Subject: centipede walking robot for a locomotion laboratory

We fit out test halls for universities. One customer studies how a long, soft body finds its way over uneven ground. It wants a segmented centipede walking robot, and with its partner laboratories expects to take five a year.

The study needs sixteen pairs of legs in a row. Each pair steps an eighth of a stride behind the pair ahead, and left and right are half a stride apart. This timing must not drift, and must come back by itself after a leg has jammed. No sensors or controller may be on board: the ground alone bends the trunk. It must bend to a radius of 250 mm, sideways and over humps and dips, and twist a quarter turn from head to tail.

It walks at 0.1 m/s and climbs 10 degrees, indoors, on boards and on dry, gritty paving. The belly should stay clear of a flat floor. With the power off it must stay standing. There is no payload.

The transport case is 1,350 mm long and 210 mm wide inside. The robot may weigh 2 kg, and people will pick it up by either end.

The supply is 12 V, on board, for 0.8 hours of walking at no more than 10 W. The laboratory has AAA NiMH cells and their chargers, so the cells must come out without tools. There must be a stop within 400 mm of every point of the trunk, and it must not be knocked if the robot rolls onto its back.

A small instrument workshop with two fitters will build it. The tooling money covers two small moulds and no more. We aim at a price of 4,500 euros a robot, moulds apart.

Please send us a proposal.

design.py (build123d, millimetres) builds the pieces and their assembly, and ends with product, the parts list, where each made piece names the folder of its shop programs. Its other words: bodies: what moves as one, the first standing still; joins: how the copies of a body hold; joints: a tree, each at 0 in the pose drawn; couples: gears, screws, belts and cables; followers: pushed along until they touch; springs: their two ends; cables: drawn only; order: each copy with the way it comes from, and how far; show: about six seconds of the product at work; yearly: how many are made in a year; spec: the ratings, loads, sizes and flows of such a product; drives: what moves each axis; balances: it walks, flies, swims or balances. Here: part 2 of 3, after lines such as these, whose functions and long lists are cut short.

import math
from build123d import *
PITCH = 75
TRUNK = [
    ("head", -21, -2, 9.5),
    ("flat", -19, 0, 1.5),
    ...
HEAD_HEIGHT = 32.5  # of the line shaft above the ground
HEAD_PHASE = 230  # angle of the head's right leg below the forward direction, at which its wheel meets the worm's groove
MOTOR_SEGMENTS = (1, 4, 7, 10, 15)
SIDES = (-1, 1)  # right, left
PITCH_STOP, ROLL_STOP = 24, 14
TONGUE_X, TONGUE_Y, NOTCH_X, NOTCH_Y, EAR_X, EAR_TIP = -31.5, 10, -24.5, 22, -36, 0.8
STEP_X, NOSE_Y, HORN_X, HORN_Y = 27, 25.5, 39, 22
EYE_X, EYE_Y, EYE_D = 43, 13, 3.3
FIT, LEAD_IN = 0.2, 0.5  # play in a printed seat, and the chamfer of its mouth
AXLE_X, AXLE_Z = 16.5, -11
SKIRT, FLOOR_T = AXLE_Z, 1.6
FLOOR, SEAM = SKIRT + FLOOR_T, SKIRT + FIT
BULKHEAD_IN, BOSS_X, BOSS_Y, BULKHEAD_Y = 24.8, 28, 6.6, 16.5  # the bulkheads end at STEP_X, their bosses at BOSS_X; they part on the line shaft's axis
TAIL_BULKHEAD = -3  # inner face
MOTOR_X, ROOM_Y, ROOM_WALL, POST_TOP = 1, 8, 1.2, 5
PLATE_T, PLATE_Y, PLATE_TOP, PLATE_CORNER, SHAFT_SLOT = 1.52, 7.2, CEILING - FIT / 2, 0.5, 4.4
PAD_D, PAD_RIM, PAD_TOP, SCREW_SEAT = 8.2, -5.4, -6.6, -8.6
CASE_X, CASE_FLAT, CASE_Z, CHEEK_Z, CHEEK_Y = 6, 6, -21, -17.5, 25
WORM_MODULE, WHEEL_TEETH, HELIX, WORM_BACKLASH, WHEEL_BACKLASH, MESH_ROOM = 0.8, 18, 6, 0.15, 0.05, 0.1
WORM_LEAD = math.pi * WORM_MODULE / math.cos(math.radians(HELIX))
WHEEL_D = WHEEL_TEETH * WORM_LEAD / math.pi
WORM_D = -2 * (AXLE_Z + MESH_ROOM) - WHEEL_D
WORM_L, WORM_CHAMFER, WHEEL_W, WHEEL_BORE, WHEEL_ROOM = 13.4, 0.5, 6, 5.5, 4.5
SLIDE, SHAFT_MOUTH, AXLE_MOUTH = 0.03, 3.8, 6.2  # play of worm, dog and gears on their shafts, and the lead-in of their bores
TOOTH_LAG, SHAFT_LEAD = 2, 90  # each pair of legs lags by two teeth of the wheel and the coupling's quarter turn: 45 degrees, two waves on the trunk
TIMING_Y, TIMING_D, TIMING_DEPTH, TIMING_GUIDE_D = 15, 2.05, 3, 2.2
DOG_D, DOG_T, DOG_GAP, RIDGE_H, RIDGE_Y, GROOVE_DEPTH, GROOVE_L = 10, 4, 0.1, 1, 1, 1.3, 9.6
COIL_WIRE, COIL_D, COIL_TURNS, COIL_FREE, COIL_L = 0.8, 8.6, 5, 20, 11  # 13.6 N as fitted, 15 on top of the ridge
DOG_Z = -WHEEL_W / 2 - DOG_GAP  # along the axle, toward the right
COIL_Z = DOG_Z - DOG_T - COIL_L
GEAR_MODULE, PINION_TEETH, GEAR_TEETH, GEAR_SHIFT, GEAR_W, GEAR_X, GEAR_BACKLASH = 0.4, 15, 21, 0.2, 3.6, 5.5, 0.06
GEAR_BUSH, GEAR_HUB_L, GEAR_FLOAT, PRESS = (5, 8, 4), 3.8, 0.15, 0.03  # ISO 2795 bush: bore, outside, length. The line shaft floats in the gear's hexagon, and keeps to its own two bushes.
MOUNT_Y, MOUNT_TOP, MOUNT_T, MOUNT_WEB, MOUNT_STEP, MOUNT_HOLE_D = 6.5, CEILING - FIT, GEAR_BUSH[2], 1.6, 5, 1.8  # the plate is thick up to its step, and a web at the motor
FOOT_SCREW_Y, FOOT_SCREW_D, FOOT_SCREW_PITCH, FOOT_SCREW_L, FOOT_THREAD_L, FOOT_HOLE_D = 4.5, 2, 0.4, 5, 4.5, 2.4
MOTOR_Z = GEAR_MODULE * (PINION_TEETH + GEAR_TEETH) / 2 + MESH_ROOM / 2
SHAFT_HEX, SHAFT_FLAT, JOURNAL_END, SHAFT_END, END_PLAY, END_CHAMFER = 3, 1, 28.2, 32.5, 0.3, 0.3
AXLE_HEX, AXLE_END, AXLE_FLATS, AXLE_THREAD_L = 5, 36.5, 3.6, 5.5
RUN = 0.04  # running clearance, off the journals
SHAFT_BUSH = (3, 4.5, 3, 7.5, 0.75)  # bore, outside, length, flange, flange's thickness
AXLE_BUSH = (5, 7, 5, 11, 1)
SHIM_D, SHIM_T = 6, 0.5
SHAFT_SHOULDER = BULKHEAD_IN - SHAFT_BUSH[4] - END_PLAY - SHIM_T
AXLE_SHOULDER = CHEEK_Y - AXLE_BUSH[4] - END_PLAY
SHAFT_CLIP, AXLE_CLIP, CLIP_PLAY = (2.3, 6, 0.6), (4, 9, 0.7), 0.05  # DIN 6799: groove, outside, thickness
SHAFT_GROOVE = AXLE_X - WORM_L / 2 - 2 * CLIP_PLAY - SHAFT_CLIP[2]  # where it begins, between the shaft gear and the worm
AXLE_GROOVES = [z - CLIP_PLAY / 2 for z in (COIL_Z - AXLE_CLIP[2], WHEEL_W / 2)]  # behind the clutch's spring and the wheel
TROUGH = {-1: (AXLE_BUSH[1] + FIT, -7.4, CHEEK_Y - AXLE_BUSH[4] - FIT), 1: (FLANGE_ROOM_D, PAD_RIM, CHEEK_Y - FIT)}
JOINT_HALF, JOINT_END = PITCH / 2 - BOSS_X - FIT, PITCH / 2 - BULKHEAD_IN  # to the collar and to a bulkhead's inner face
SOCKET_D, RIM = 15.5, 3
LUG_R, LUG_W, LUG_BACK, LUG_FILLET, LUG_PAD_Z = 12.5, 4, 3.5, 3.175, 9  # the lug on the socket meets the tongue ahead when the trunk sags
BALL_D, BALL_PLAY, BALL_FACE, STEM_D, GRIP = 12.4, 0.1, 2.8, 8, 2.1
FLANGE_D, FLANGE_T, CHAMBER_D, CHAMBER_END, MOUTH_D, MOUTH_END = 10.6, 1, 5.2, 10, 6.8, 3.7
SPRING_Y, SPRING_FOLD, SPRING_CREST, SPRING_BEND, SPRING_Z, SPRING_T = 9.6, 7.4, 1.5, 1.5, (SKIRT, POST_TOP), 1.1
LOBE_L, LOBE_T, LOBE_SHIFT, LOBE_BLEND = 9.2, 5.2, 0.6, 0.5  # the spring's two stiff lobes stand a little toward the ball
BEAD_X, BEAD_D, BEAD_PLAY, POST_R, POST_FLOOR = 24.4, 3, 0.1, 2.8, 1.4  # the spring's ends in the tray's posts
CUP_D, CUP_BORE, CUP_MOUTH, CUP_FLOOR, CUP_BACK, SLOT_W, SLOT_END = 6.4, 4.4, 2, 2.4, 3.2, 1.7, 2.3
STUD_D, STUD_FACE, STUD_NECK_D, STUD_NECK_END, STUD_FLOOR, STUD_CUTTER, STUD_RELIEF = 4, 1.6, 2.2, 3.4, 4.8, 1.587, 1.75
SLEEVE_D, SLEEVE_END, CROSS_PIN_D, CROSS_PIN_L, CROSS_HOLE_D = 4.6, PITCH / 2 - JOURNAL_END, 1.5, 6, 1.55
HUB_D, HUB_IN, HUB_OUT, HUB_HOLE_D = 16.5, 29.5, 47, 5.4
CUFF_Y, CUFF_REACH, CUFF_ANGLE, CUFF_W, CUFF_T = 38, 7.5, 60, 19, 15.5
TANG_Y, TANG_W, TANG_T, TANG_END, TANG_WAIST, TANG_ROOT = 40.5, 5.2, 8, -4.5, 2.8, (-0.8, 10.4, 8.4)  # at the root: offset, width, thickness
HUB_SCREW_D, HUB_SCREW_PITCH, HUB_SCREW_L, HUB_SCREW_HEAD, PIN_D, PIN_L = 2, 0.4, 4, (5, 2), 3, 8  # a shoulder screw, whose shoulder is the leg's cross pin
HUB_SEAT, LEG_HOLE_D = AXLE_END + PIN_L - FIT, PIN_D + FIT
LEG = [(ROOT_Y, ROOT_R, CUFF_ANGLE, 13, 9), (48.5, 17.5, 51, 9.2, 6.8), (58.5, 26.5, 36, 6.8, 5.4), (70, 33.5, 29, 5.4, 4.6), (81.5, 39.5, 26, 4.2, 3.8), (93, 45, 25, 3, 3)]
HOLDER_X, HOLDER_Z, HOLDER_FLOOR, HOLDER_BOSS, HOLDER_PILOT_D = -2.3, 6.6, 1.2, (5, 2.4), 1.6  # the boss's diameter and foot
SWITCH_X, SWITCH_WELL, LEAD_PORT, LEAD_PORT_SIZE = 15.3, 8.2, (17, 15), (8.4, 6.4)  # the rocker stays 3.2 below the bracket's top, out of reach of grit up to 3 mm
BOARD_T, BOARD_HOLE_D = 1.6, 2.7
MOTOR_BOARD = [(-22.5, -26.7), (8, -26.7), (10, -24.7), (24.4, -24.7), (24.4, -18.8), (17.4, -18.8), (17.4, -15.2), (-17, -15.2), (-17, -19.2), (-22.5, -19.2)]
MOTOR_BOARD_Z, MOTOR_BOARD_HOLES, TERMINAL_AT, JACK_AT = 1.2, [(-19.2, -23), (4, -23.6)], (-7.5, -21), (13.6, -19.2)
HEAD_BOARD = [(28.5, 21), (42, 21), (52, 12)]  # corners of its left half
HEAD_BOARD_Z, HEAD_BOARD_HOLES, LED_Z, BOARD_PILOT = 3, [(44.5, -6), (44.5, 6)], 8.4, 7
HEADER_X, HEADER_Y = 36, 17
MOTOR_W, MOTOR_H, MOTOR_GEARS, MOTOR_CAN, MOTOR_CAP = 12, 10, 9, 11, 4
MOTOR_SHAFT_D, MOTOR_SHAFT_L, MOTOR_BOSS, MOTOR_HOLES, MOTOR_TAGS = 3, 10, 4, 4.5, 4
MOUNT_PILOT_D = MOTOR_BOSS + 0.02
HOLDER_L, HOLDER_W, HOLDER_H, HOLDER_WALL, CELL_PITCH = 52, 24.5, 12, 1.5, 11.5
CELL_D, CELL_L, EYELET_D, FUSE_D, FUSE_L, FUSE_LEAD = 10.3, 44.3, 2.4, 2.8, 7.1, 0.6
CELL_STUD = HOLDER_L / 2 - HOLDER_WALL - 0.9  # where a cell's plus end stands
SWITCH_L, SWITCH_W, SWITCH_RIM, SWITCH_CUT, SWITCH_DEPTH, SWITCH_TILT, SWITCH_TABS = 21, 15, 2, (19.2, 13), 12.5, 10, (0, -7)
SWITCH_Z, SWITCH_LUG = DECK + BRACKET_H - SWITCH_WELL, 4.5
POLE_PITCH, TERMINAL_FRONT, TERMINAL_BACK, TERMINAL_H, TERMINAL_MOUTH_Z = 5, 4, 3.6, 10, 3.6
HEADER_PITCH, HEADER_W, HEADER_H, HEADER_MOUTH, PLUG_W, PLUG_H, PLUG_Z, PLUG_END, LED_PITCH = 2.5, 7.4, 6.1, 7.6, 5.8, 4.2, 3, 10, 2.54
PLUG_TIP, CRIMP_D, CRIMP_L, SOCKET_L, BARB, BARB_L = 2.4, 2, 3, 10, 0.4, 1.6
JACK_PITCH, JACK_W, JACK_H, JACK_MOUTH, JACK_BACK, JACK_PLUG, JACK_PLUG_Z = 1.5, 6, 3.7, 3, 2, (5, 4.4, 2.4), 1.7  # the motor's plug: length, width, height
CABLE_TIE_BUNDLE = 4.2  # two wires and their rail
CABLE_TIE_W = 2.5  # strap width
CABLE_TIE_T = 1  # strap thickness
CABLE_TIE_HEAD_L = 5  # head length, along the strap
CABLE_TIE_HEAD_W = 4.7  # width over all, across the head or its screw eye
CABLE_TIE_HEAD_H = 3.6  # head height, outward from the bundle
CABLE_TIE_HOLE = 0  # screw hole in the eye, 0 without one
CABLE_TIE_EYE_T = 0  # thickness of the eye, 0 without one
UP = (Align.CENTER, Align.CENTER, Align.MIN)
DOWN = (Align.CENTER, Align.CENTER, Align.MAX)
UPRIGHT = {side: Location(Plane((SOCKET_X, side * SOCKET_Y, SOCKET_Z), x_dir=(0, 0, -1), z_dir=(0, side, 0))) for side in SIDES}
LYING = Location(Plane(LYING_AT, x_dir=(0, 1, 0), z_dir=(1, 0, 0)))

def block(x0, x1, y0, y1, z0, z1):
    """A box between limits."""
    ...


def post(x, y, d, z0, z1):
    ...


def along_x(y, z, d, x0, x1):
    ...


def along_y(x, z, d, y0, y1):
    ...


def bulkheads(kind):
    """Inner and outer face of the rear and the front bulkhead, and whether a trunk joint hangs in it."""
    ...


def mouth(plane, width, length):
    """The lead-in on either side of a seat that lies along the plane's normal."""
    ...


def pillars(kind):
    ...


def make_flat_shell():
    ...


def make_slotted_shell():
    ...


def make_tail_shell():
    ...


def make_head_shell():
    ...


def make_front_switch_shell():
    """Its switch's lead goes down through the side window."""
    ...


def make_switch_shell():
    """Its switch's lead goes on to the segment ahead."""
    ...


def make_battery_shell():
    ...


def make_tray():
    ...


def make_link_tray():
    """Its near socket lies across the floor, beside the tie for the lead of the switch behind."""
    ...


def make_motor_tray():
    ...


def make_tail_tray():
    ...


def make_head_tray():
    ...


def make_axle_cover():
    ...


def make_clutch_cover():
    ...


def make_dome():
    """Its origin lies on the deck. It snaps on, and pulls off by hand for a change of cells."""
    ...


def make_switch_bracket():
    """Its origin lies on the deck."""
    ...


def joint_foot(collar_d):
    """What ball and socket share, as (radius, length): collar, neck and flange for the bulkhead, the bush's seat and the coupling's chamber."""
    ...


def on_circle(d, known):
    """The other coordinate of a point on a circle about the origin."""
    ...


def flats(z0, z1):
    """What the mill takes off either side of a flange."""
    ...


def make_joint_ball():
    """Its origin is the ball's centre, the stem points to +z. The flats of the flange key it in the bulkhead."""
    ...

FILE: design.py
def lug_face():
    """As (radius, length): the cone that lies flat on the tongue ahead at the end of the sag."""
    reach, stop = PITCH / 2 + TONGUE_X, math.radians(PITCH_STOP)
    return [((reach - RIM * math.cos(stop)) / math.sin(stop), -RIM), (LUG_R, LUG_R * math.tan(stop) - reach / math.cos(stop))]


def make_joint_socket():
    """Its origin is the seat's centre, the mouth faces -z, the lug -x. The ball is pressed in over the lip's lead-in, in a vice."""
    seat = BALL_D + BALL_PLAY
    throat, grip = (CHAMBER_D / 2, on_circle(seat, CHAMBER_D / 2)), (on_circle(seat, GRIP), -GRIP)
    with BuildPart() as part:
        with BuildSketch(Plane.XZ):
            with BuildLine():
                ThreePointArc(throat, (seat / 2, 0), grip)
                Polyline(grip, (grip[0] + LEAD_IN, -RIM), *lug_face(), (LUG_R, LUG_BACK), (SOCKET_D / 2, LUG_BACK), *joint_foot(SOCKET_D), throat)
            make_face()
        revolve(axis=Axis.Z)
        with BuildSketch() as outline:
            Circle(SOCKET_D / 2)
            Rectangle(SOCKET_D, LUG_W, align=(Align.MAX, Align.CENTER))
            fillet(outline.vertices().filter_by(lambda v: -LUG_R < v.X < 0), LUG_FILLET)
        extrude(amount=JOINT_END, both=True, mode=Mode.INTERSECT)
        add(flats(JOINT_END - FLANGE_T, JOINT_END), mode=Mode.SUBTRACT)
    return part.part


def make_joint_spring():
    """Upright along x and folded toward +y: two thick lobes on three thin hinges, with a bead at each end. The fold opens and shuts as the trunk yaws; the lobes resist twisting.
    A pair gives about 90 mN m a degree in roll, so that the legs can lift the trunk, but only 9 in yaw and 12 in pitch."""
    gap, bead = PITCH / 2 - STEP_X, PITCH / 2 - BEAD_X
    half = [(SPRING_CREST / 2, SPRING_FOLD), (gap, 0), (bead, 0)]
    slope = math.degrees(math.atan2(SPRING_FOLD, gap - SPRING_CREST / 2))
    with BuildPart() as part:
        with BuildSketch():
            with BuildLine():
                FilletPolyline(*[(-x, y) for x, y in half[::-1]], *half, radius=SPRING_BEND)
                offset(amount=SPRING_T / 2)
            leaf = make_face()
            with Locations(*[Pos(end * (gap + SPRING_CREST / 2) / 2, SPRING_FOLD / 2) * Rot(Z=-end * slope) * Pos(Y=-LOBE_SHIFT) for end in SIDES]):
                lobes = SlotOverall(LOBE_L, LOBE_T)
            fillet([v for v in vertices() if max(leaf.distance_to(v), lobes.distance_to(v)) < 0.001], LOBE_BLEND)
            with Locations((-bead, 0), (bead, 0)):
                Circle(BEAD_D / 2)
        extrude(amount=SPRING_Z[1] - SPRING_Z[0])
    return part.part


def make_drive_cup():
    """Its origin is the joint's centre, its sleeve points to +z, and its slot lies along y, square to the pin at the shaft's other end: so one joint's ripple cancels the next one's."""
    with BuildPart() as part:
        add([post(0, 0, CUP_D, -CUP_MOUTH, CUP_BACK), post(0, 0, SLEEVE_D, CUP_BACK, SLEEVE_END)])
        extrude(d_bore(), amount=SLEEVE_END, mode=Mode.SUBTRACT)
        add([post(0, 0, CUP_BORE, -CUP_MOUTH, CUP_FLOOR), lead_in(CUP_BORE + 2 * END_CHAMFER, -CUP_MOUTH, 1), lead_in(SHAFT_MOUTH, SLEEVE_END, -1)], mode=Mode.SUBTRACT)
        add([block(-SLOT_W / 2, SLOT_W / 2, -CUP_D, CUP_D, -CUP_MOUTH, SLOT_END), mouth(Plane.XZ.offset(-CUP_D).shift_origin((0, CUP_D, -CUP_MOUTH)), SLOT_W, 2 * CUP_D)], mode=Mode.SUBTRACT)
    return part.part


def stud_outline():
    """As (radius, length): the head's face and back, the neck that lets the cup swing 28 degrees, and the sleeve."""
    back, neck = STUD_D / 2 * math.sqrt(0.5), STUD_NECK_D / 2
    return [(on_circle(STUD_D, STUD_FACE), -STUD_FACE), (back, back), (neck, 2 * back - neck), (neck, STUD_NECK_END), (SLEEVE_D / 2, STUD_NECK_END + SLEEVE_D / 2 - neck), (SLEEVE_D / 2, SLEEVE_END)]


def make_drive_stud():
    """Its origin is the joint's centre, its sleeve points to +z, and its pin lies along x."""
    face, back, *rest = stud_outline()
    with BuildPart() as part:
        with BuildSketch(Plane.YZ):
            with BuildLine():
                ThreePointArc(face, (STUD_D / 2, 0), back)
                Polyline(back, *rest, (0, SLEEVE_END), (0, -STUD_FACE), face)
            make_face()
        revolve(axis=Axis.Z)
        with BuildSketch(Plane.XY.offset(STUD_FLOOR)):
            add(d_bore())
            with Locations((0, SHAFT_FLAT + (SLIDE - STUD_CUTTER) / 2)):  # the cutter runs out past the flat's corners
                SlotCenterToCenter(STUD_RELIEF, STUD_CUTTER)
        extrude(amount=SLEEVE_END - STUD_FLOOR, mode=Mode.SUBTRACT)
        add([lead_in(SHAFT_MOUTH, SLEEVE_END, -1), along_x(0, 0, CROSS_HOLE_D, -STUD_D, STUD_D)], mode=Mode.SUBTRACT)
    return part.part


def two_flats(d, across):
    with BuildSketch() as section:
        Circle(d / 2)
        Rectangle(across, d + 1, mode=Mode.INTERSECT)
    return section.sketch


def hexagon(across):
    with BuildSketch() as section:
        RegularPolygon(across / 2, 6, major_radius=False)
    return section.sketch


def hex_shaft(across, shoulders, ends):
    """Hexagon bar along z, turned to a journal from each shoulder to its end."""
    with BuildPart() as part:
        with BuildSketch(Plane.XY.offset(shoulders[0])):
            add(hexagon(across))
        extrude(amount=shoulders[1] - shoulders[0])
        add([post(0, 0, across - RUN, ends[0], shoulders[0]), post(0, 0, across - RUN, shoulders[1], ends[1])])
        chamfer([part.faces().sort_by(Axis.Z)[k].edge() for k in (0, -1)], END_CHAMFER)
    return part.part


def clip_grooves(starts, clip):
    groove, outside, thick = clip
    return [post(0, 0, outside, z, z + thick + CLIP_PLAY) - post(0, 0, groove, z, z + thick + CLIP_PLAY) for z in starts]


TAIL_SHOULDER, TAIL_END = TAIL_BULKHEAD + BULKHEAD_IN - SHAFT_SHOULDER, TAIL_BULKHEAD - SHAFT_BUSH[2]


def line_shaft(shoulder, end):
    """One span of the line shaft, from its rear shoulder and end. A tip that takes a coupling has a flat, toward +y; under the worm the corner toward +x is cut off, as a key."""
    with BuildPart() as part:
        add(hex_shaft(SHAFT_HEX, (shoulder, SHAFT_SHOULDER), (end, SHAFT_END)))
        add([*clip_grooves([SHAFT_GROOVE], SHAFT_CLIP), block(SHAFT_HEX / 2, SHAFT_HEX, -SHAFT_HEX, SHAFT_HEX, SHAFT_GROOVE, SHAFT_SHOULDER)], mode=Mode.SUBTRACT)
        add([block(-SHAFT_HEX, SHAFT_HEX, SHAFT_FLAT, SHAFT_HEX, math.copysign(JOURNAL_END, tip), tip) for tip in (end, SHAFT_END) if abs(tip) == SHAFT_END], mode=Mode.SUBTRACT)
    return part.part


def make_worm_shaft():
    return line_shaft(-SHAFT_SHOULDER, -SHAFT_END)


def make_tail_shaft():
    return line_shaft(TAIL_SHOULDER, TAIL_END)


def hub_key(d, across):
    """Three flats, so that a hub goes on only one way round."""
    with BuildSketch() as section:
        add(two_flats(d, across))
        with Locations((0, across / 2)):
            Rectangle(d, d, align=(Align.CENTER, Align.MIN), mode=Mode.SUBTRACT)
    return section.sketch


def make_leg_axle():
    with BuildPart() as part:
        add(hex_shaft(AXLE_HEX, (-AXLE_SHOULDER, AXLE_SHOULDER), (-AXLE_END, AXLE_END)))
        add(post(0, 0, DOG_D, -WHEEL_W / 2, AXLE_SHOULDER) - post(0, 0, WHEEL_BORE - RUN, -WHEEL_W / 2, AXLE_SHOULDER), mode=Mode.SUBTRACT)  # the corners are turned to the wheel's seat
        add(clip_grooves(AXLE_GROOVES, AXLE_CLIP), mode=Mode.SUBTRACT)
        for end in SIDES:
            with BuildSketch(Plane.XY.offset(end * HUB_IN)):
                Circle(AXLE_HEX)
                add(hub_key(AXLE_HEX + FIT, AXLE_FLATS), mode=Mode.SUBTRACT)
            extrude(amount=end * (AXLE_END - HUB_IN), mode=Mode.SUBTRACT)
            with Locations(Plane((0, 0, end * AXLE_END), z_dir=(0, 0, end))):
                Hole(HUB_SCREW_D / 2, AXLE_THREAD_L)  # M2
        with Locations(Plane((0, AXLE_HEX / 2, TIMING_Y), z_dir=(0, 1, 0))):
            Hole(TIMING_D / 2, TIMING_DEPTH)  # for the timing pin
    return part.part


WORM_OD, WORM_ROOT = WORM_D + 2 * WORM_MODULE, WORM_D - 2.5 * WORM_MODULE
WORM_FLANK = math.tan(math.radians(20))
WORM_GAP = WORM_LEAD / 2 + WORM_BACKLASH - 2.5 * WORM_MODULE * WORM_FLANK  # width of the groove's floor


def lead_in(d, z, way):
    """The countersink of a bore's mouth at z; way points into the piece."""
    return Solid.make_cone(d / 2, 0, d / 2, Plane((0, 0, z), z_dir=(0, 0, way)))


def worm_bore():
    """The line shaft's hexagon with its key, toward +x."""
    with BuildSketch() as section:
        add(hexagon(SHAFT_HEX + SLIDE))
        with Locations(((SHAFT_HEX + SLIDE) / 2, 0)):
            Rectangle(SHAFT_HEX, SHAFT_HEX, align=(Align.MIN, Align.CENTER), mode=Mode.SUBTRACT)
    return section.sketch


def make_worm():
    """Single start, right hand, along z from its middle, where the groove faces +x as the key does."""
    depth = (WORM_OD - WORM_ROOT) / 2 + 0.2
    mouth = WORM_GAP / 2 + depth * WORM_FLANK
    with BuildPart() as turn:
        with BuildSketch(Plane.XZ):
            Polygon((WORM_ROOT / 2, -WORM_GAP / 2), (WORM_ROOT / 2 + depth, -mouth), (WORM_ROOT / 2 + depth, mouth), (WORM_ROOT / 2, WORM_GAP / 2), align=None)
        sweep(path=Edge.make_helix(WORM_LEAD, WORM_LEAD, WORM_D / 2), is_frenet=True)
    with BuildPart() as part:
        Cylinder(WORM_OD / 2, WORM_L, rotation=(0, 0, 45))
        chamfer(part.edges().filter_by(GeomType.CIRCLE), WORM_CHAMFER)
        for k in range(-4, 4):
            with Locations((0, 0, k * WORM_LEAD)):
                add(turn.part, mode=Mode.SUBTRACT)
        extrude(worm_bore(), amount=WORM_L, both=True, mode=Mode.SUBTRACT)
        add(lead_in(SHAFT_MOUTH, -WORM_L / 2, 1), mode=Mode.SUBTRACT)
    return part.part


def involute(module, teeth, backlash, helix=0, shift=0):
    """The section of a 20 degree gear with a tooth on +x."""
    slant = math.cos(math.radians(helix))
    r, angle = module * teeth / slant / 2, math.atan(math.tan(math.radians(20)) / slant)
    base, root, tip = r * math.cos(angle), r + (shift - 1.25) * module, r + (shift + 1) * module
    thinned = backlash - 2 * shift * module * math.tan(angle)

    def flank(radius, side, k):
        roll = math.acos(min(base / radius, 1))
        turn = 2 * math.pi * k / teeth + side * (math.pi / 2 / teeth - thinned / 2 / r + math.tan(angle) - angle - math.tan(roll) + roll)
        return radius * math.cos(turn), radius * math.sin(turn)

    with BuildSketch() as section:
        with BuildLine():
            for k in range(teeth):
                for side in (-1, 1):
                    Line(flank(root, side, k), flank(base, side, k))
                    ThreePointArc(flank(base, side, k), flank((base + tip) / 2, side, k), flank(tip, side, k))
                Line(flank(tip, -1, k), flank(tip, 1, k))
                Line(flank(root, 1, k), flank(root, -1, k + 1))
        make_face()
    return section.sketch


def make_worm_wheel():
    twist = math.degrees(WHEEL_W * math.tan(math.radians(HELIX)) / WHEEL_D)
    with BuildPart() as part:
        for side in (-1, 1):
            with BuildSketch(Plane.XY.offset(side * WHEEL_W / 2)):
                add(involute(WORM_MODULE, WHEEL_TEETH, WHEEL_BACKLASH, HELIX), rotation=side * twist)
        loft(ruled=True)
        add([post(0, 0, WHEEL_BORE, -WHEEL_W / 2, WHEEL_W / 2), lead_in(AXLE_MOUTH, -WHEEL_W / 2, 1)], mode=Mode.SUBTRACT)
        with BuildSketch(Plane.XY.offset(-WHEEL_W / 2)):  # V groove for the dog's ridge
            with Locations((0, RIDGE_Y)):
                SlotCenterToCenter(GROOVE_L, 2 * GROOVE_DEPTH)
        extrude(amount=GROOVE_DEPTH - SLIDE, taper=45, mode=Mode.SUBTRACT)
    return part.part


def make_clutch_dog():
    """Its face lies on z = 0. The ridge's flanks, at 45 degrees, bear in the wheel's groove."""
    foot = GROOVE_DEPTH + DOG_GAP
    with BuildPart() as part:
        with BuildSketch(Plane.YZ):
            with Locations((RIDGE_Y, 0)):
                Trapezoid(2 * foot, RIDGE_H, 45, align=(Align.CENTER, Align.MIN))
        extrude(amount=DOG_D, both=True)
        Cylinder(DOG_D / 2, RIDGE_H, align=UP, mode=Mode.INTERSECT)
        Cylinder(DOG_D / 2, DOG_T, align=DOWN)
        extrude(hexagon(AXLE_HEX + SLIDE), amount=DOG_T, both=True, mode=Mode.SUBTRACT)
        add(lead_in(AXLE_MOUTH, -DOG_T, 1), mode=Mode.SUBTRACT)
    return part.part


def make_clutch_spring():
    with BuildPart() as part:
        Cylinder(COIL_D / 2, COIL_L, align=UP)
        Hole(COIL_D / 2 - COIL_WIRE)
    return part.part


def make_shaft_gear():
    with BuildPart() as part:
        extrude(involute(GEAR_MODULE, GEAR_TEETH, GEAR_BACKLASH, shift=-GEAR_SHIFT), amount=GEAR_W)
        Cylinder((GEAR_BUSH[0] - RUN) / 2, GEAR_HUB_L, align=DOWN)  # runs in the motor plate's bush
        chamfer(part.faces().sort_by(Axis.Z)[0].edges(), END_CHAMFER)
        extrude(hexagon(SHAFT_HEX + GEAR_FLOAT), amount=GEAR_HUB_L + GEAR_W, both=True, mode=Mode.SUBTRACT)
        add(lead_in(SHAFT_MOUTH, -GEAR_HUB_L, 1), mode=Mode.SUBTRACT)
    return part.part


def d_bore():
    """Takes the gearmotor's 3 mm D shaft or a tip of the line shaft, flat toward +y."""
    with BuildSketch() as section:
        Circle((MOTOR_SHAFT_D + SLIDE) / 2)
        with Locations((0, SHAFT_FLAT + SLIDE / 2)):
            Rectangle(MOTOR_SHAFT_D, MOTOR_SHAFT_D, align=(Align.CENTER, Align.MIN), mode=Mode.SUBTRACT)
    return section.sketch


def make_motor_pinion():
    with BuildPart() as part:
        extrude(involute(GEAR_MODULE, PINION_TEETH, GEAR_BACKLASH, shift=GEAR_SHIFT), amount=GEAR_W)
        extrude(d_bore(), amount=GEAR_W, mode=Mode.SUBTRACT)
        add(lead_in(SHAFT_MOUTH, 0, 1), mode=Mode.SUBTRACT)
    return part.part


def make_blank_plate():
    """Shuts the gear room of a bay without a motor. Its origin lies where the motor's axis would, y is up."""
    with BuildPart() as part:
        with BuildSketch():
            with Locations((0, (PLATE_TOP + FLOOR) / 2 - MOTOR_Z)):
                Rectangle(2 * PLATE_Y, PLATE_TOP - FLOOR)
            chamfer(vertices(), PLATE_CORNER)
            with Locations((0, FLOOR - MOTOR_Z)):
                SlotCenterToCenter(-2 * FLOOR, SHAFT_SLOT, rotation=90, mode=Mode.SUBTRACT)
        extrude(amount=PLATE_T)
    return part.part


def make_motor_plate():
    """Its origin lies on the motor's axis, y is up, and the gearmotor bears on z = 0."""
    foot = FLOOR - MOTOR_Z
    with BuildPart() as part:
        with BuildSketch():
            with Locations((0, foot)):
                Rectangle(2 * MOUNT_Y, MOUNT_TOP - FLOOR, align=(Align.CENTER, Align.MIN))
            chamfer(vertices(), PLATE_CORNER)
        extrude(amount=MOUNT_T)
        add(block(-MOUNT_Y, MOUNT_Y, MOUNT_STEP - MOTOR_Z, MOTOR_Z, MOUNT_WEB, MOUNT_T), mode=Mode.SUBTRACT)
        Hole(MOUNT_PILOT_D / 2)  # boss of an N20 gearmotor, with its two M1.6 screws
        with GridLocations(2 * MOTOR_HOLES, 1, 2, 1):
            Hole(MOUNT_HOLE_D / 2)
        with Locations((0, -MOTOR_Z, MOUNT_T)):
            CounterSinkHole(GEAR_BUSH[1] / 2, GEAR_BUSH[1] / 2 + END_CHAMFER, counter_sink_angle=90)  # H7
        with Locations(*[Plane((side * FOOT_SCREW_Y, foot, MOUNT_T / 2), z_dir=(0, -1, 0)) for side in SIDES]):
            Hole(FOOT_SCREW_D / 2, FOOT_THREAD_L)  # M2
    return part.part


def leg_plane(y, r, slope):
    """Square to the leg's centre line. Hub and leg have the axle along z and the leg toward +x."""
    a = math.radians(slope)
    return Plane((r, 0, y), x_dir=(math.cos(a), 0, -math.sin(a)), z_dir=(math.sin(a), 0, math.cos(a)))


def tang(end):
    """The leg's end in the hub: an oval stub that flares to nearly the leg's whole root."""
    shift, width, thickness = TANG_ROOT
    with BuildPart() as part:
        for x in (end, TANG_WAIST):
            with BuildSketch(leg_plane(TANG_Y, x, 90)):
                Ellipse(TANG_W / 2, TANG_T / 2)
        with BuildSketch(leg_plane(*LEG[0][:3])):
            with Locations((shift, 0)):
                Ellipse(width / 2, thickness / 2)
        loft(ruled=True)
    return part.part


def make_leg_hub():
    face = leg_plane(*LEG[0][:3])
    with BuildPart() as part:
        with Locations((0, 0, HUB_IN)):
            Cylinder(HUB_D / 2, HUB_OUT - HUB_IN, align=UP, rotation=(0, 0, 180))
        fillet(part.edges().filter_by(GeomType.CIRCLE).sort_by(Axis.Z)[-1], 4)
        chamfer(part.edges().filter_by(GeomType.CIRCLE).sort_by(Axis.Z)[0], 1.2)
        for depth, narrow in ((0, 0), (CUFF_REACH + 1, 4)):  # the cuff flares toward the leg
            with BuildSketch(face.offset(-depth)):
                Ellipse((CUFF_W - narrow) / 2, (CUFF_T - narrow) / 2)
        loft()
        split(bisect_by=face, keep=Keep.BOTTOM)
        add(tang(TANG_END - 2 * FIT), mode=Mode.SUBTRACT)
        with BuildSketch(Plane.XY.offset(HUB_IN)):
            add(hub_key(AXLE_HEX + FIT, AXLE_FLATS + FIT))
        extrude(amount=AXLE_END - HUB_IN, mode=Mode.SUBTRACT)
        add(lead_in(AXLE_HEX + 2 * LEAD_IN, HUB_IN, 1), mode=Mode.SUBTRACT)
        add([post(0, 0, LEG_HOLE_D, AXLE_END, HUB_SEAT), post(0, 0, HUB_HOLE_D, HUB_SEAT, HUB_OUT + 5)], mode=Mode.SUBTRACT)
    return part.part


def make_leg():
    with BuildPart() as part:
        for y, r, slope, width, thickness in LEG:
            with BuildSketch(leg_plane(y, r, slope)):
                Ellipse(width / 2, thickness / 2 - 0.01)
        loft()
        fillet(part.faces().sort_by(Axis.Z)[-1].edges(), 1)
        add(tang(TANG_END))
        add(post(0, 0, LEG_HOLE_D, TANG_Y - TANG_W, TANG_Y + TANG_W), mode=Mode.SUBTRACT)  # for the hub's screw
    return part.part


def make_motor_board():
    with BuildPart() as part:
        with BuildSketch():
            Polygon(*MOTOR_BOARD, align=None)
            with Locations(*MOTOR_BOARD_HOLES):
                Circle(BOARD_HOLE_D / 2, mode=Mode.SUBTRACT)
            with Locations(TERMINAL_AT), GridLocations(POLE_PITCH, 1, 3, 1):
                Circle(0.65, mode=Mode.SUBTRACT)
        extrude(amount=BOARD_T)
    return part.part


def make_head_board():
    with BuildPart() as part:
        with BuildSketch():
            Polygon(*[(x, -y) for x, y in HEAD_BOARD], *HEAD_BOARD[::-1], align=None)
            with Locations(*HEAD_BOARD_HOLES):
                Circle(BOARD_HOLE_D / 2, mode=Mode.SUBTRACT)
            for x, y, pitch, d in ((EYE_X, EYE_Y, LED_PITCH, 0.9), (HEADER_X, HEADER_Y, HEADER_PITCH, 1)):
                with Locations((x, -y), (x, y)), GridLocations(1, pitch, 1, 2):
                    Circle(d / 2, mode=Mode.SUBTRACT)
        extrude(amount=BOARD_T)
    return part.part


# Bought parts


def pan_screw(d, length, head_d, head_h, point=0.0):
    with BuildPart() as part:
        Cylinder(head_d / 2, head_h, align=UP)
        fillet(part.edges().sort_by(Axis.Z)[-1], head_h * 0.45)
        Cylinder(d / 2, length - point, align=DOWN)
        if point:
            with Locations((0, 0, -length)):
                Cone(d / 10, d / 2, point, align=UP)
        with Locations((0, 0, head_h)), PolarLocations(0, 2, angular_range=180):
            Box(head_d * 0.5, d * 0.22, head_h * 0.6, align=DOWN, mode=Mode.SUBTRACT)
    return part.part


def make_shell_screw():
    return pan_screw(2.5, 8, 4.8, 2.07, 2)


def make_holder_screw():
    return pan_screw(2, 5, 3.8, 1.66, 1.6)


def make_drive_pin():
    with BuildPart() as part:
        Cylinder(CROSS_PIN_D / 2, CROSS_PIN_L, align=UP)
        chamfer(part.edges().filter_by(GeomType.CIRCLE), 0.15)
    return part.part


def make_hub_screw():
    """The shoulder's end, which seats on the axle, lies on z = 0."""
    head_d, head_h = HUB_SCREW_HEAD
    with BuildPart() as part:
        add([post(0, 0, HUB_SCREW_D, -HUB_SCREW_L, 0), post(0, 0, PIN_D - 0.02, 0, PIN_L), post(0, 0, head_d, PIN_L, PIN_L + head_h)])
        chamfer([part.faces().sort_by(Axis.Z)[k].edge() for k in (0, -1)], 0.2)
        with BuildSketch(Plane.XY.offset(PIN_L + head_h)):
            add(hexagon(2))
        extrude(amount=-1.3, mode=Mode.SUBTRACT)
    return part.part


def e_clip(groove, outside, thick):
    """Open toward +x."""
    with BuildPart() as part:
        Cylinder(outside / 2, thick, align=UP)
        Hole(groove / 2)
        add(block(0, outside, -0.42 * groove, 0.42 * groove, 0, thick), mode=Mode.SUBTRACT)
    return part.part


def make_shaft_clip():
    return e_clip(*SHAFT_CLIP)


def make_axle_clip():
    return e_clip(*AXLE_CLIP)

def make_cable_tie_tie():
    r = CABLE_TIE_BUNDLE / 2
    with BuildPart() as tie:
        with Locations((-r - CABLE_TIE_T / 2, 0, -r - CABLE_TIE_HEAD_H / 2)):
            Box(CABLE_TIE_HEAD_L, CABLE_TIE_HEAD_W, CABLE_TIE_HEAD_H)
            fillet(tie.edges().filter_by(Axis.Z), CABLE_TIE_HEAD_L / 5)
            fillet(tie.faces().sort_by(Axis.Z)[0].edges(), CABLE_TIE_T / 3)
            Box(CABLE_TIE_T * 2, CABLE_TIE_W + 0.6, CABLE_TIE_HEAD_H, mode=Mode.SUBTRACT)  # the slot for the tail
            Box(CABLE_TIE_T, CABLE_TIE_W, CABLE_TIE_HEAD_H)  # the tail, cut flush
        with BuildSketch(Plane.XZ):  # the strap leaves the head sideways and comes back down into it
            Circle(r + CABLE_TIE_T)
            with Locations((-(r + CABLE_TIE_T) / 2, -(r + CABLE_TIE_T) / 2)):
                Rectangle(r + CABLE_TIE_T, r + CABLE_TIE_T)
            Circle(r, mode=Mode.SUBTRACT)
            with Locations((-r / 2, -r / 2)):
                Rectangle(r, r, mode=Mode.SUBTRACT)
        extrude(amount=CABLE_TIE_W / 2, both=True)
        if CABLE_TIE_HOLE:  # the screw eye below the head, its back flush with the head's side, so that the tail runs along the wall
            with BuildSketch(Plane((-r - CABLE_TIE_T / 2 - CABLE_TIE_HEAD_L / 2, 0, -r - CABLE_TIE_HEAD_H - CABLE_TIE_HOLE), (0, 1, 0), (1, 0, 0))):
                Circle(CABLE_TIE_HOLE)
                with Locations((0, CABLE_TIE_HOLE / 2 + 0.5)):
                    Rectangle(1.4 * CABLE_TIE_HOLE, CABLE_TIE_HOLE + 1)
                Circle(CABLE_TIE_HOLE / 2, mode=Mode.SUBTRACT)
            extrude(amount=CABLE_TIE_EYE_T)
    return tie.part


def make_battery_fuse():
    """In the axes of its plug, in which its two leads are crimped."""
    x = -PLUG_END - FUSE_D / 2 - FUSE_LEAD - FIT
    with BuildPart() as part:
        add(along_y(x, PLUG_Z, FUSE_D, -FUSE_L / 2, FUSE_L / 2))
        fillet(part.edges().filter_by(GeomType.CIRCLE), 0.6)
        for side in SIDES:
            y, bend = side * HEADER_PITCH / 2, side * (FUSE_L + FUSE_LEAD) / 2
            add([block(x - FUSE_LEAD / 2, -PLUG_END, bend - FUSE_LEAD / 2, bend + FUSE_LEAD / 2, PLUG_Z - FUSE_LEAD / 2, PLUG_Z + FUSE_LEAD / 2),
                 block(-PLUG_END - FUSE_LEAD, -PLUG_END, y, bend, PLUG_Z - FUSE_LEAD / 2, PLUG_Z + FUSE_LEAD / 2), along_x(y, PLUG_Z, CRIMP_D, -PLUG_END, CRIMP_L - PLUG_END)])
    return part.part


def make_motor_screw():
    return pan_screw(1.6, 3, 3.2, 1.3)


def make_plate_screw():
    return pan_screw(FOOT_SCREW_D, FOOT_SCREW_L, 4, 1.6)


def make_gear_bush():
    bore, outside, length = GEAR_BUSH
    with BuildPart() as part:
        Cylinder((outside + PRESS) / 2, length, align=UP)
        Hole(bore / 2)
        chamfer(part.edges().filter_by(GeomType.CIRCLE), 0.2)
    return part.part


def flanged_bush(bore, outside, length, flange, thick):
    with BuildPart() as part:
        Cylinder(outside / 2, length - thick, align=DOWN)
        chamfer(part.edges().sort_by(Axis.Z)[0], 0.3)
        Cylinder(flange / 2, thick, align=UP)
        Cylinder(bore / 2, 3 * length, mode=Mode.SUBTRACT)
    return part.part


def make_shaft_bush():
    return flanged_bush(*SHAFT_BUSH)


def make_axle_bush():
    return flanged_bush(*AXLE_BUSH)


def make_thrust_washer():
    with BuildPart() as part:
        Cylinder(SHIM_D / 2, SHIM_T, align=UP)
        Hole(SHAFT_HEX / 2 + 0.03)
    return part.part


def motor_section():
    with BuildSketch() as section:
        Circle(MOTOR_W / 2)
        Rectangle(MOTOR_W + 1, MOTOR_H, mode=Mode.INTERSECT)
    return section.sketch


def make_gearmotor():
    """The gearbox's front lies on z = 0, the shaft points to +z."""
    with BuildPart() as part:
        Box(MOTOR_W, MOTOR_H, 1.5, align=DOWN)
        with Locations((0, 0, 1 - MOTOR_GEARS)):
            Box(MOTOR_W, MOTOR_H, 1, align=DOWN)
        add([post(side * (MOTOR_W / 2 - 1.1), side * (1.1 - MOTOR_H / 2), 2, 1 - MOTOR_GEARS, -1) for side in (-1, 1)])
        add(post(-1.8, -1.8, 5.8, 0.8 - MOTOR_GEARS, 4 - MOTOR_GEARS))  # a middle gear
        Cylinder(MOTOR_BOSS / 2, 0.8, align=UP)
        Cylinder(MOTOR_SHAFT_D / 2 + 0.03, 4, mode=Mode.SUBTRACT)
        add([post(side * MOTOR_HOLES, 0, 1.6, -2, 0) for side in (-1, 1)], mode=Mode.SUBTRACT)
        with BuildSketch(Plane.XY.offset(-MOTOR_GEARS)):
            add(motor_section())
        extrude(amount=-MOTOR_CAN)
    return part.part


def make_motor_cap():
    end = -MOTOR_GEARS - MOTOR_CAN - MOTOR_CAP
    with BuildPart() as part:
        with BuildSketch(Plane.XY.offset(end)):
            add(motor_section())
        extrude(amount=MOTOR_CAP)
        add(post(0, 0, 5, end - 1, end))  # rear bearing
        with Locations((-MOTOR_TAGS, 0, end), (MOTOR_TAGS, 0, end)):
            Box(0.4, 1.8, 1.5, align=DOWN)  # solder tags
    return part.part


def make_motor_shaft():
    with BuildPart() as part:
        add([post(0, 0, MOTOR_SHAFT_D, -4.5, MOTOR_SHAFT_L), post(0, 0, 7, -4.5, -1.7)])
        add(block(-2, 2, SHAFT_FLAT, 2, 1, MOTOR_SHAFT_L), mode=Mode.SUBTRACT)
    return part.part


def make_cell_holder():
    with BuildPart() as part:
        Box(HOLDER_L, HOLDER_W, HOLDER_H, align=UP)
        fillet(part.edges().filter_by(Axis.Z), 1)
        with Locations((0, 0, HOLDER_WALL)):
            Box(HOLDER_L - 2 * HOLDER_WALL, HOLDER_W - 2.2, HOLDER_H, align=UP, mode=Mode.SUBTRACT)
            Box(HOLDER_L - 2 * HOLDER_WALL, 1.2, 3, align=UP)
            Cylinder(2.2, 3, align=UP, mode=Mode.SUBTRACT)
        Hole(1.1)  # for its screw
        with Locations((0, 0, HOLDER_H)):  # room for fingers
            Box(HOLDER_L / 2, 2 * HOLDER_W, HOLDER_H, mode=Mode.SUBTRACT)
        add([along_x(side * CELL_PITCH / 2, HOLDER_WALL + CELL_D / 2, EYELET_D, -HOLDER_L, HOLDER_L) for side in (-1, 1)], mode=Mode.SUBTRACT)
    return part.part


def make_cell_contacts():
    end, z = HOLDER_L / 2 - HOLDER_WALL, HOLDER_WALL + CELL_D / 2
    with BuildPart() as part:
        for way in (-1, 1):
            y = way * CELL_PITCH / 2
            add([block(side * end, side * (end - 0.4), y - 4, y + 4, z - 3.6, z + 3.6) for side in (-1, 1)])
            add([along_x(y, z, 3.4, way * CELL_STUD, way * end)] + [along_x(y, z, EYELET_D, side * end, side * HOLDER_L / 2) for side in (-1, 1)])
            with Locations(Plane((-way * (end - 0.4), y, z), z_dir=(way, 0, 0))):
                Cone(3.2, 1.8, end - 0.4 + CELL_STUD - CELL_L, align=UP)
                Cone(2.6, 1.2, end - 0.4 + CELL_STUD - CELL_L, align=UP, mode=Mode.SUBTRACT)
    return part.part


def make_cell():
    with BuildPart() as part:
        Cylinder(CELL_D / 2, CELL_L - 1.2, align=UP)
        chamfer(part.edges().filter_by(GeomType.CIRCLE), 0.4)
        Cylinder(1.85, CELL_L, align=UP)
    return part.part


def make_switch_housing():
    with BuildPart() as part:
        Box(SWITCH_L, SWITCH_W, SWITCH_RIM, align=UP)
        fillet(part.edges().filter_by(Axis.Z), 1)
        chamfer(part.faces().sort_by(Axis.Z)[-1].edges(), 0.5)
        Box(SWITCH_CUT[0] - 0.3, SWITCH_CUT[1] - 0.3, SWITCH_DEPTH, align=DOWN)
        with BuildSketch(Plane.XZ):  # snap wedges
            end = SWITCH_CUT[0] / 2 - 0.2
            Polygon((end, -0.8), (end + 0.75, -2.9), (end, -8), align=None)
            mirror(about=Plane.YZ)
        extrude(amount=2.8, both=True)
        with Locations((0, 0, -4.6)):
            Box(SWITCH_CUT[0] - 2.3, SWITCH_CUT[1] - 1.7, SWITCH_L, align=UP, mode=Mode.SUBTRACT)
        add(along_y(0, SWITCH_RIM / 2, 1.3, 0.4 - SWITCH_CUT[1] / 2, SWITCH_CUT[1] / 2 - 0.4), mode=Mode.SUBTRACT)
        with Locations(*[(x, 0, -SWITCH_DEPTH) for x in SWITCH_TABS]):
            Box(0.8, 3.6, SWITCH_LUG, align=DOWN)
    return part.part


def make_switch_rocker():
    """Level, about its pivot."""
    r = SWITCH_CUT[0] / 2 - 1.3
    rise = r * math.tan(math.radians(SWITCH_TILT))
    with BuildPart() as part:
        with BuildSketch(Plane.XZ):
            Circle(r)
            Polygon((0, 1.3), (-r, 1.3 + rise), (-r, -2), (r, -2), (r, 1.3 + rise), align=None, mode=Mode.INTERSECT)
        extrude(amount=SWITCH_CUT[1] / 2 - 1, both=True)
        add(along_y(0, 0, 1.2, 0.45 - SWITCH_CUT[1] / 2, SWITCH_CUT[1] / 2 - 0.45))
    return part.part


def make_terminal_block():
    """Three poles; the wires enter from -y."""
    with BuildPart() as part:
        with BuildSketch(Plane.YZ):
            Polygon((-TERMINAL_FRONT, 0), (TERMINAL_BACK, 0), (TERMINAL_BACK, 6.4), (TERMINAL_BACK - 0.4, TERMINAL_H), (1.4 - TERMINAL_FRONT, TERMINAL_H), (-TERMINAL_FRONT, 6.4), align=None)
        extrude(amount=1.5 * POLE_PITCH, both=True)
        for x in (-POLE_PITCH, 0, POLE_PITCH):
            add([block(x - 1.9, x + 1.9, -TERMINAL_FRONT, 2.4, 1.2, 6.4), post(x, 0, 3.8, 6, TERMINAL_H), post(x, 0, 1.1, 0, 2)], mode=Mode.SUBTRACT)
    return part.part


def make_terminal_clamps():
    with BuildPart() as part:
        for x in (-POLE_PITCH, 0, POLE_PITCH):
            add([block(x - 1.9, x + 1.9, -2.4, 2.4, 1.2, 6.4), post(x, 0, 1, -3.8, 1.5), post(x, 0, 3.2, 6, TERMINAL_H - 0.6)])
            add([block(x - 1.4, x + 1.4, -3, 3, 2, 5.2), block(x - 2, x + 2, -0.3, 0.3, TERMINAL_H - 1.3, TERMINAL_H)], mode=Mode.SUBTRACT)
    return part.part


def make_led():
    with BuildPart() as part:
        Cylinder(1.5, 5.2, align=UP)
        fillet(part.edges().sort_by(Axis.Z)[-1], 1.4)
        Cylinder(1.9, 1, align=UP)
        with GridLocations(1, LED_PITCH, 1, 2):
            Box(0.5, 0.5, LED_Z - HEAD_BOARD_Z + 1, align=DOWN)
    return part.part


def barbs(x, half, width):
    """A wedge on either side, half from the middle across y, that catches toward -x at x."""
    return [Solid.extrude(Face(Wire.make_polygon([(x, side * half, -width / 2), (x, side * (half + BARB), -width / 2), (x + BARB_L, side * half, -width / 2)])), (0, 0, width)) for side in SIDES]


def shroud(back):
    """What header and socket share: a keyed pocket for the plug, open toward -x, with windows for its barbs."""
    with BuildPart() as part:
        add(block(-HEADER_MOUTH, back, -HEADER_W / 2, HEADER_W / 2, 0, HEADER_H))
        add([block(-HEADER_MOUTH, -PLUG_TIP, -PLUG_W / 2, PLUG_W / 2, PLUG_Z - PLUG_H / 2, PLUG_Z + PLUG_H / 2), block(-HEADER_MOUTH, -PLUG_TIP - FIT, -1.5, 1.5, PLUG_Z, HEADER_H)], mode=Mode.SUBTRACT)
        add(block(-PLUG_TIP - 2 * BARB_L, -PLUG_TIP - BARB_L, -HEADER_W, HEADER_W, PLUG_Z - 1.1, PLUG_Z + 1.1), mode=Mode.SUBTRACT)
    return part.part


def make_header():
    """Side entry; its origin lies on the board between the two pins."""
    with BuildPart() as part:
        add(shroud(3.9))
        add(block(-0.6, 3.9, -HEADER_PITCH, HEADER_PITCH, 0, HEADER_H), mode=Mode.SUBTRACT)
        for y in (-HEADER_PITCH / 2, HEADER_PITCH / 2):
            add([block(-0.3, 0.3, y - 0.3, y + 0.3, -3.4, PLUG_Z + 0.3), block(-1, 0, y - 0.3, y + 0.3, PLUG_Z - 0.3, PLUG_Z + 0.3)])
    return part.part


def make_loom_socket():
    """In the axes of a header; two barbs hold it in its cradle."""
    tail = SOCKET_L - HEADER_MOUTH
    with BuildPart() as part:
        add(shroud(tail))
        with Locations(Pos(tail - SOCKET_L / 2, 0, HEADER_H / 2) * Rot(X=90)):
            add(barbs(-BARB_L, HEADER_H / 2, PLUG_W - 1))
        add(block(-HEADER_MOUTH, -PLUG_TIP - FIT, -1.5, 1.5, PLUG_Z, 2 * HEADER_H), mode=Mode.SUBTRACT)
        add([along_x(side * HEADER_PITCH / 2, PLUG_Z, CRIMP_D, tail - CRIMP_L, tail) for side in SIDES], mode=Mode.SUBTRACT)
    return part.part


def make_plug():
    with BuildPart() as part:
        add([block(-PLUG_END, -PLUG_TIP, -PLUG_W / 2, PLUG_W / 2, PLUG_Z - PLUG_H / 2, PLUG_Z + PLUG_H / 2), block(-PLUG_END, -3, -1.4, 1.4, PLUG_Z, HEADER_H - 0.2)])
        add(block(-PLUG_END, 0.8 - PLUG_END, -HEADER_W / 2, HEADER_W / 2, PLUG_Z - PLUG_H / 2, PLUG_Z + PLUG_H / 2))
        with Locations((0, 0, PLUG_Z)):
            add(barbs(-PLUG_TIP - 2 * BARB_L, PLUG_W / 2, 2))
        add([along_x(side * HEADER_PITCH / 2, PLUG_Z, CRIMP_D, -PLUG_END, CRIMP_L - PLUG_END) for side in SIDES], mode=Mode.SUBTRACT)
    return part.part


def make_motor_jack():
    """Side entry, for surface mounting; the mouth faces -x."""
    length, width, height = JACK_PLUG
    with BuildPart() as part:
        add(block(-JACK_MOUTH, JACK_BACK, -JACK_W / 2, JACK_W / 2, 0, JACK_H))
        add([block(JACK_BACK, JACK_BACK + 1, side * JACK_PITCH / 2 - 0.25, side * JACK_PITCH / 2 + 0.25, 0, 0.4) for side in SIDES])
        add([block(-JACK_MOUTH, 0, -width / 2, width / 2, JACK_PLUG_Z - height / 2, JACK_PLUG_Z + height / 2), block(-JACK_MOUTH, 0, -0.6, 0.6, JACK_PLUG_Z, JACK_H)], mode=Mode.SUBTRACT)
        add(block(-BARB_L - FIT, 0, -JACK_W, JACK_W, JACK_PLUG_Z - 0.7, JACK_PLUG_Z + 0.7), mode=Mode.SUBTRACT)
    return part.part


def make_motor_plug():
    length, width, height = JACK_PLUG
    with BuildPart() as part:
        add([block(-length, 0, -width / 2, width / 2, JACK_PLUG_Z - height / 2, JACK_PLUG_Z + height / 2), block(-length, -FIT, -0.5, 0.5, JACK_PLUG_Z, JACK_H - FIT)])
        with Locations((0, 0, JACK_PLUG_Z)):
            add(barbs(-BARB_L - FIT, width / 2, 1.2))
        add([along_x(side * JACK_PITCH / 2, JACK_PLUG_Z, 1.2, -length, 2 - length) for side in SIDES], mode=Mode.SUBTRACT)
    return part.part


# Where everything stands

SEGMENTS = range(1, len(TRUNK) + 1)
GAPS = SEGMENTS[:-1]  # gap k lies behind segment k
KIND = {k: TRUNK[k - 1][0] for k in SEGMENTS}
CLOCK = {k: (k - 1) * SHAFT_LEAD - TRUNK[k - 1][3] for k in SEGMENTS}  # of each span in its segment: the line shaft doesn't roll with them
PHASE = {k: HEAD_PHASE - ((k - 1) * TOOTH_LAG * 360 + CLOCK[k]) / WHEEL_TEETH for k in SEGMENTS}
DOMES, SWITCHES = ([k for k in SEGMENTS if KIND[k] == kind] for kind in ("dome", "switch"))
LINKS = [k - 1 for k in SWITCHES[1:]]  # the two rear switches plug into the segment ahead


def turned(yaw, pitch, roll):
    return Rot(Z=yaw) * Rot(Y=pitch) * Rot(X=roll)


AT, GAP_AT = {1: Pos(Z=HEAD_HEIGHT) * turned(*TRUNK[0][1:])}, {}
for k in GAPS:
    centre = Pos((AT[k] * Pos(X=-PITCH / 2)).position)
    GAP_AT[k] = centre * turned(*[(a + b) / 2 for a, b in zip(TRUNK[k - 1][1:], TRUNK[k][1:])])
    AT[k + 1] = centre * turned(*TRUNK[k][1:]) * Pos(X=-PITCH / 2)

FORWARD = Rot(Y=90)  # a piece's z along the trunk, its x down
FLIP = Rot(X=180)
MOTOR_AT = Location(Plane((MOTOR_X, 0, MOTOR_Z), x_dir=(0, 1, 0), z_dir=(1, 0, 0)))
HOLDER_AT = Pos(HOLDER_X, 0, HOLDER_Z)
SWITCH_AT = Pos(SWITCH_X, 0, SWITCH_Z)
HEADER_AT = [Pos(HEADER_X, side * HEADER_Y, HEAD_BOARD_Z + BOARD_T) for side in SIDES]
BLOCK_AT = Pos(*TERMINAL_AT, MOTOR_BOARD_Z + BOARD_T) * Rot(Z=180)
JACK_PLACE = Pos(*JACK_AT, MOTOR_BOARD_Z + BOARD_T)
# The battery loom's sockets: five for the holders, three for the switches and one for the fuse
LOOM = [(k, UPRIGHT[1]) for k in DOMES] + [(SWITCHES[0], UPRIGHT[-1])] + [(k, LYING) for k in LINKS] + [(DOMES[-1], UPRIGHT[-1])]
LOOM_AT = [AT[k] * place * Pos(HEADER_MOUTH - SOCKET_L / 2, 0, -HEADER_H / 2) for k, place in LOOM]


def shaft_at(k):
    return AT[k] * Rot(X=CLOCK[k])


def rotor_at(k):
    """The pinion is clocked to meet the shaft gear's teeth."""
    return AT[k] * MOTOR_AT * Rot(Z=-CLOCK[k] * GEAR_TEETH / PINION_TEETH - 90)


def stud_at(k):
    return shaft_at(k) * Pos(X=PITCH / 2) * Rot(Y=-90)


def axle_at(k, side=-1):
    """z along the axle toward that side, x toward that side's leg; the two legs stand half a turn apart."""
    return AT[k] * Pos(AXLE_X, 0, AXLE_Z) * Rot(Y=PHASE[k]) * Location(Plane((0, 0, 0), x_dir=(-side, 0, 0), z_dir=(0, side, 0)))


def spring_ends(k, side):
    return [(AT[k + n] * Pos(end * BEAD_X, side * SPRING_Y, sum(SPRING_Z) / 2)).position for n, end in enumerate((-1, 1))]


def spring_at(k, side):
    front, rear = spring_ends(k, side)
    up = Plane(GAP_AT[k]).z_dir
    along = up.cross(front - rear).cross(up)
    return Location(Plane((front + rear) / 2, x_dir=along * side, z_dir=up)) * Pos(Z=(SPRING_Z[0] - SPRING_Z[1]) / 2)


def tie_at(at, turn=0, lean=0):
    """Its head lies beside the rail; under a terminal it leans clear of the pins."""
    return Pos(at) * Rot(Z=turn) * Rot(X=lean) * Location(Plane((0, 0, 0), x_dir=(0, 0, -1), z_dir=(0, 1, 0)))


def seat_at(k, end):
    """On a bulkhead's inner face, z inward."""
    return AT[k] * Pos(X=bulkheads(KIND[k])[end][0]) * Rot(Y=90 - 180 * end)


def cell_at(k, way):
    return AT[k] * HOLDER_AT * Pos(way * (CELL_STUD - CELL_L), way * CELL_PITCH / 2, HOLDER_WALL + CELL_D / 2) * Rot(Y=90 * way)


def of_kind(*kinds):
    return [k for k in SEGMENTS if KIND[k] in kinds]


MOTOR_TRAYS = MOTOR_SEGMENTS[1:]
PLAIN_TRAYS = [k for k in SEGMENTS[1:-1] if k not in (*MOTOR_TRAYS, *LINKS)]
EMPTY_BAYS = [k for k in of_kind("flat", "slotted", "switch") if k not in MOTOR_SEGMENTS]
RED_CAPS, BLACK_CAPS = [k for k in MOTOR_SEGMENTS if k != 10], [k for k in MOTOR_SEGMENTS if k == 10]
BLUE_BLOCKS, GREY_BLOCKS = [k for k in MOTOR_SEGMENTS if k in (1, 7, 10)], [k for k in MOTOR_SEGMENTS if k not in (1, 7, 10)]

if __name__ == "__main__":
    flat_shell, battery_shell, switch_shell = make_flat_shell(), make_battery_shell(), make_switch_shell()
    plain_tray, link_tray, driven_tray = make_tray(), make_link_tray(), make_motor_tray()
    cup, stud, pin, dog, coil = make_drive_cup(), make_drive_stud(), make_drive_pin(), make_clutch_dog(), make_clutch_spring()
    dome, bracket, ball, socket, spring = make_dome(), make_switch_bracket(), make_joint_ball(), make_joint_socket(), make_joint_spring()
    worm_shaft, worm, wheel, axle, hub, leg = make_worm_shaft(), make_worm(), make_worm_wheel(), make_leg_axle(), make_leg_hub(), make_leg()
    shaft_gear, pinion, motor_plate, blank_plate, motor_board = make_shaft_gear(), make_motor_pinion(), make_motor_plate(), make_blank_plate(), make_motor_board()
    screw, hub_screw, motor_screw = make_shell_screw(), make_hub_screw(), make_motor_screw()
    shaft_bush, axle_bush, washer = make_shaft_bush(), make_axle_bush(), make_thrust_washer()
    shaft_clip, axle_clip, holder_screw, tie = make_shaft_clip(), make_axle_clip(), make_holder_screw(), make_cable_tie_tie()
    gearmotor, motor_cap, motor_shaft = make_gearmotor(), make_motor_cap(), make_motor_shaft()
    holder, contacts, cell, switch, rocker = make_cell_holder(), make_cell_contacts(), make_cell(), make_switch_housing(), make_switch_rocker()
    terminal, clamps, led, header, plug = make_terminal_block(), make_terminal_clamps(), make_led(), make_header(), make_plug()
    loom_socket, jack, motor_plug = make_loom_socket(), make_motor_jack(), make_motor_plug()
    axle_cover, clutch_cover, gear_bush, plate_screw = make_axle_cover(), make_clutch_cover(), make_gear_bush(), make_plate_screw()
    assembly = Compound(children=[
        AT[1] * make_head_shell(),  # Head shell-1
        *[AT[k] * flat_shell for k in of_kind("flat")],  # Flat shell
        *[AT[k] * make_slotted_shell() for k in of_kind("slotted")],  # Slotted shell
        *[AT[k] * battery_shell for k in DOMES],  # Battery shell
        AT[SWITCHES[0]] * make_front_switch_shell(),  # Front switch shell-1
        *[AT[k] * switch_shell for k in SWITCHES[1:]],  # Switch shell
        AT[SEGMENTS[-1]] * make_tail_shell(),  # Tail shell-1
        AT[1] * make_head_tray(),  # Head tray-1
        *[AT[k] * plain_tray for k in PLAIN_TRAYS],  # Tray
        *[AT[k] * link_tray for k in LINKS],  # Link tray
        *[AT[k] * driven_tray for k in MOTOR_TRAYS],  # Motor tray
        AT[SEGMENTS[-1]] * make_tail_tray(),  # Tail tray-1
        *[AT[k] * Pos(x, y, SCREW_SEAT) * FLIP * screw for k in SEGMENTS for x, y in pillars(KIND[k])],  # Tray screw
        *[AT[k] * Pos(X=-PITCH / 2) * FORWARD * ball for k in GAPS],  # Joint ball
        *[AT[k + 1] * Pos(X=PITCH / 2) * FORWARD * FLIP * socket for k in GAPS],  # Joint socket
        *[spring_at(k, side) * spring for k in GAPS for side in SIDES],  # Joint spring
        *[shaft_at(k) * FORWARD * worm_shaft for k in GAPS],  # Worm shaft
        shaft_at(SEGMENTS[-1]) * FORWARD * make_tail_shaft(),  # Tail shaft-1
        *[shaft_at(k) * Pos(X=-PITCH / 2) * FORWARD * cup for k in GAPS],  # Drive cup
        *[stud_at(k + 1) * stud for k in GAPS],  # Drive stud
        *[stud_at(k + 1) * FORWARD * Pos(Z=-CROSS_PIN_L / 2) * pin for k in GAPS],  # Drive pin
        *[shaft_at(k) * Pos(X=AXLE_X) * FORWARD * worm for k in SEGMENTS],  # Worm
        *[AT[k] * Pos(X=SHAFT_GROOVE + CLIP_PLAY / 2) * FORWARD * shaft_clip for k in SEGMENTS],  # Worm clip
        *[seat_at(k, end) * shaft_bush for k in SEGMENTS for end in (0, 1)],  # Shaft bush
        *[seat_at(k, end) * Pos(Z=SHAFT_BUSH[4] + END_PLAY) * washer for k in SEGMENTS for end in (0, 1)],  # Thrust washer
        *[axle_at(k) * axle for k in SEGMENTS],  # Leg axle
        *[axle_at(k) * wheel for k in SEGMENTS],  # Worm wheel
        *[axle_at(k) * Pos(Z=DOG_Z) * dog for k in SEGMENTS],  # Clutch dog
        *[axle_at(k) * Pos(Z=COIL_Z) * coil for k in SEGMENTS],  # Clutch spring
        *[axle_at(k) * Pos(Z=z + CLIP_PLAY / 2) * axle_clip for k in SEGMENTS for z in AXLE_GROOVES],  # Wheel clip
        *[AT[k] * Pos(AXLE_X, side * CHEEK_Y, AXLE_Z) * Rot(X=90 * side) * axle_bush for k in SEGMENTS for side in SIDES],  # Axle bush
        *[AT[k] * Pos(AXLE_X, 0, TROUGH[-1][1]) * axle_cover for k in SEGMENTS],  # Axle cover
        *[AT[k] * Pos(AXLE_X, 0, TROUGH[1][1]) * clutch_cover for k in SEGMENTS],  # Clutch cover
        *[axle_at(k, side) * hub for k in SEGMENTS for side in SIDES],  # Leg hub
        *[axle_at(k, side) * leg for k in SEGMENTS for side in SIDES],  # Leg
        *[axle_at(k, side) * Pos(Z=AXLE_END) * hub_screw for k in SEGMENTS for side in SIDES],  # Hub screw
        *[AT[k] * MOTOR_AT * motor_plate for k in MOTOR_SEGMENTS],  # Motor plate
        *[AT[k] * Pos(X=MOTOR_X) * FORWARD * gear_bush for k in MOTOR_SEGMENTS],  # Gear bush
        *[AT[k] * Pos(MOTOR_X + MOUNT_T / 2, side * FOOT_SCREW_Y, SKIRT) * FLIP * plate_screw for k in MOTOR_SEGMENTS for side in SIDES],  # Plate screw
        *[AT[k] * MOTOR_AT * blank_plate for k in EMPTY_BAYS],  # Blank plate
        *[AT[k] * MOTOR_AT * gearmotor for k in MOTOR_SEGMENTS],  # Gearmotor
        *[AT[k] * MOTOR_AT * motor_cap for k in RED_CAPS],  # Motor end cap
        *[AT[k] * MOTOR_AT * motor_cap for k in BLACK_CAPS],  # Black motor end cap
        *[rotor_at(k) * motor_shaft for k in MOTOR_SEGMENTS],  # Motor shaft
        *[AT[k] * MOTOR_AT * Pos(side * MOTOR_HOLES, 0, MOUNT_WEB) * motor_screw for k in MOTOR_SEGMENTS for side in SIDES],  # Motor screw
        *[rotor_at(k) * Pos(Z=GEAR_X - MOTOR_X) * pinion for k in MOTOR_SEGMENTS],  # Motor pinion
        *[shaft_at(k) * Pos(X=GEAR_X) * FORWARD * shaft_gear for k in MOTOR_SEGMENTS],  # Shaft gear
        *[AT[k] * Pos(Z=MOTOR_BOARD_Z) * motor_board for k in MOTOR_SEGMENTS],  # Motor board
        *[AT[k] * BLOCK_AT * terminal for k in BLUE_BLOCKS],  # Terminal block
        *[AT[k] * BLOCK_AT * terminal for k in GREY_BLOCKS],  # Grey terminal block
        *[AT[k] * BLOCK_AT * clamps for k in MOTOR_SEGMENTS],  # Terminal clamps
        *[AT[k] * JACK_PLACE * jack for k in MOTOR_SEGMENTS],  # Motor jack
        *[AT[k] * JACK_PLACE * motor_plug for k in MOTOR_SEGMENTS],  # Motor plug
        *[AT[k] * Pos(x, y, MOTOR_BOARD_Z + BOARD_T) * screw for k in MOTOR_SEGMENTS for x, y in MOTOR_BOARD_HOLES],  # Board screw
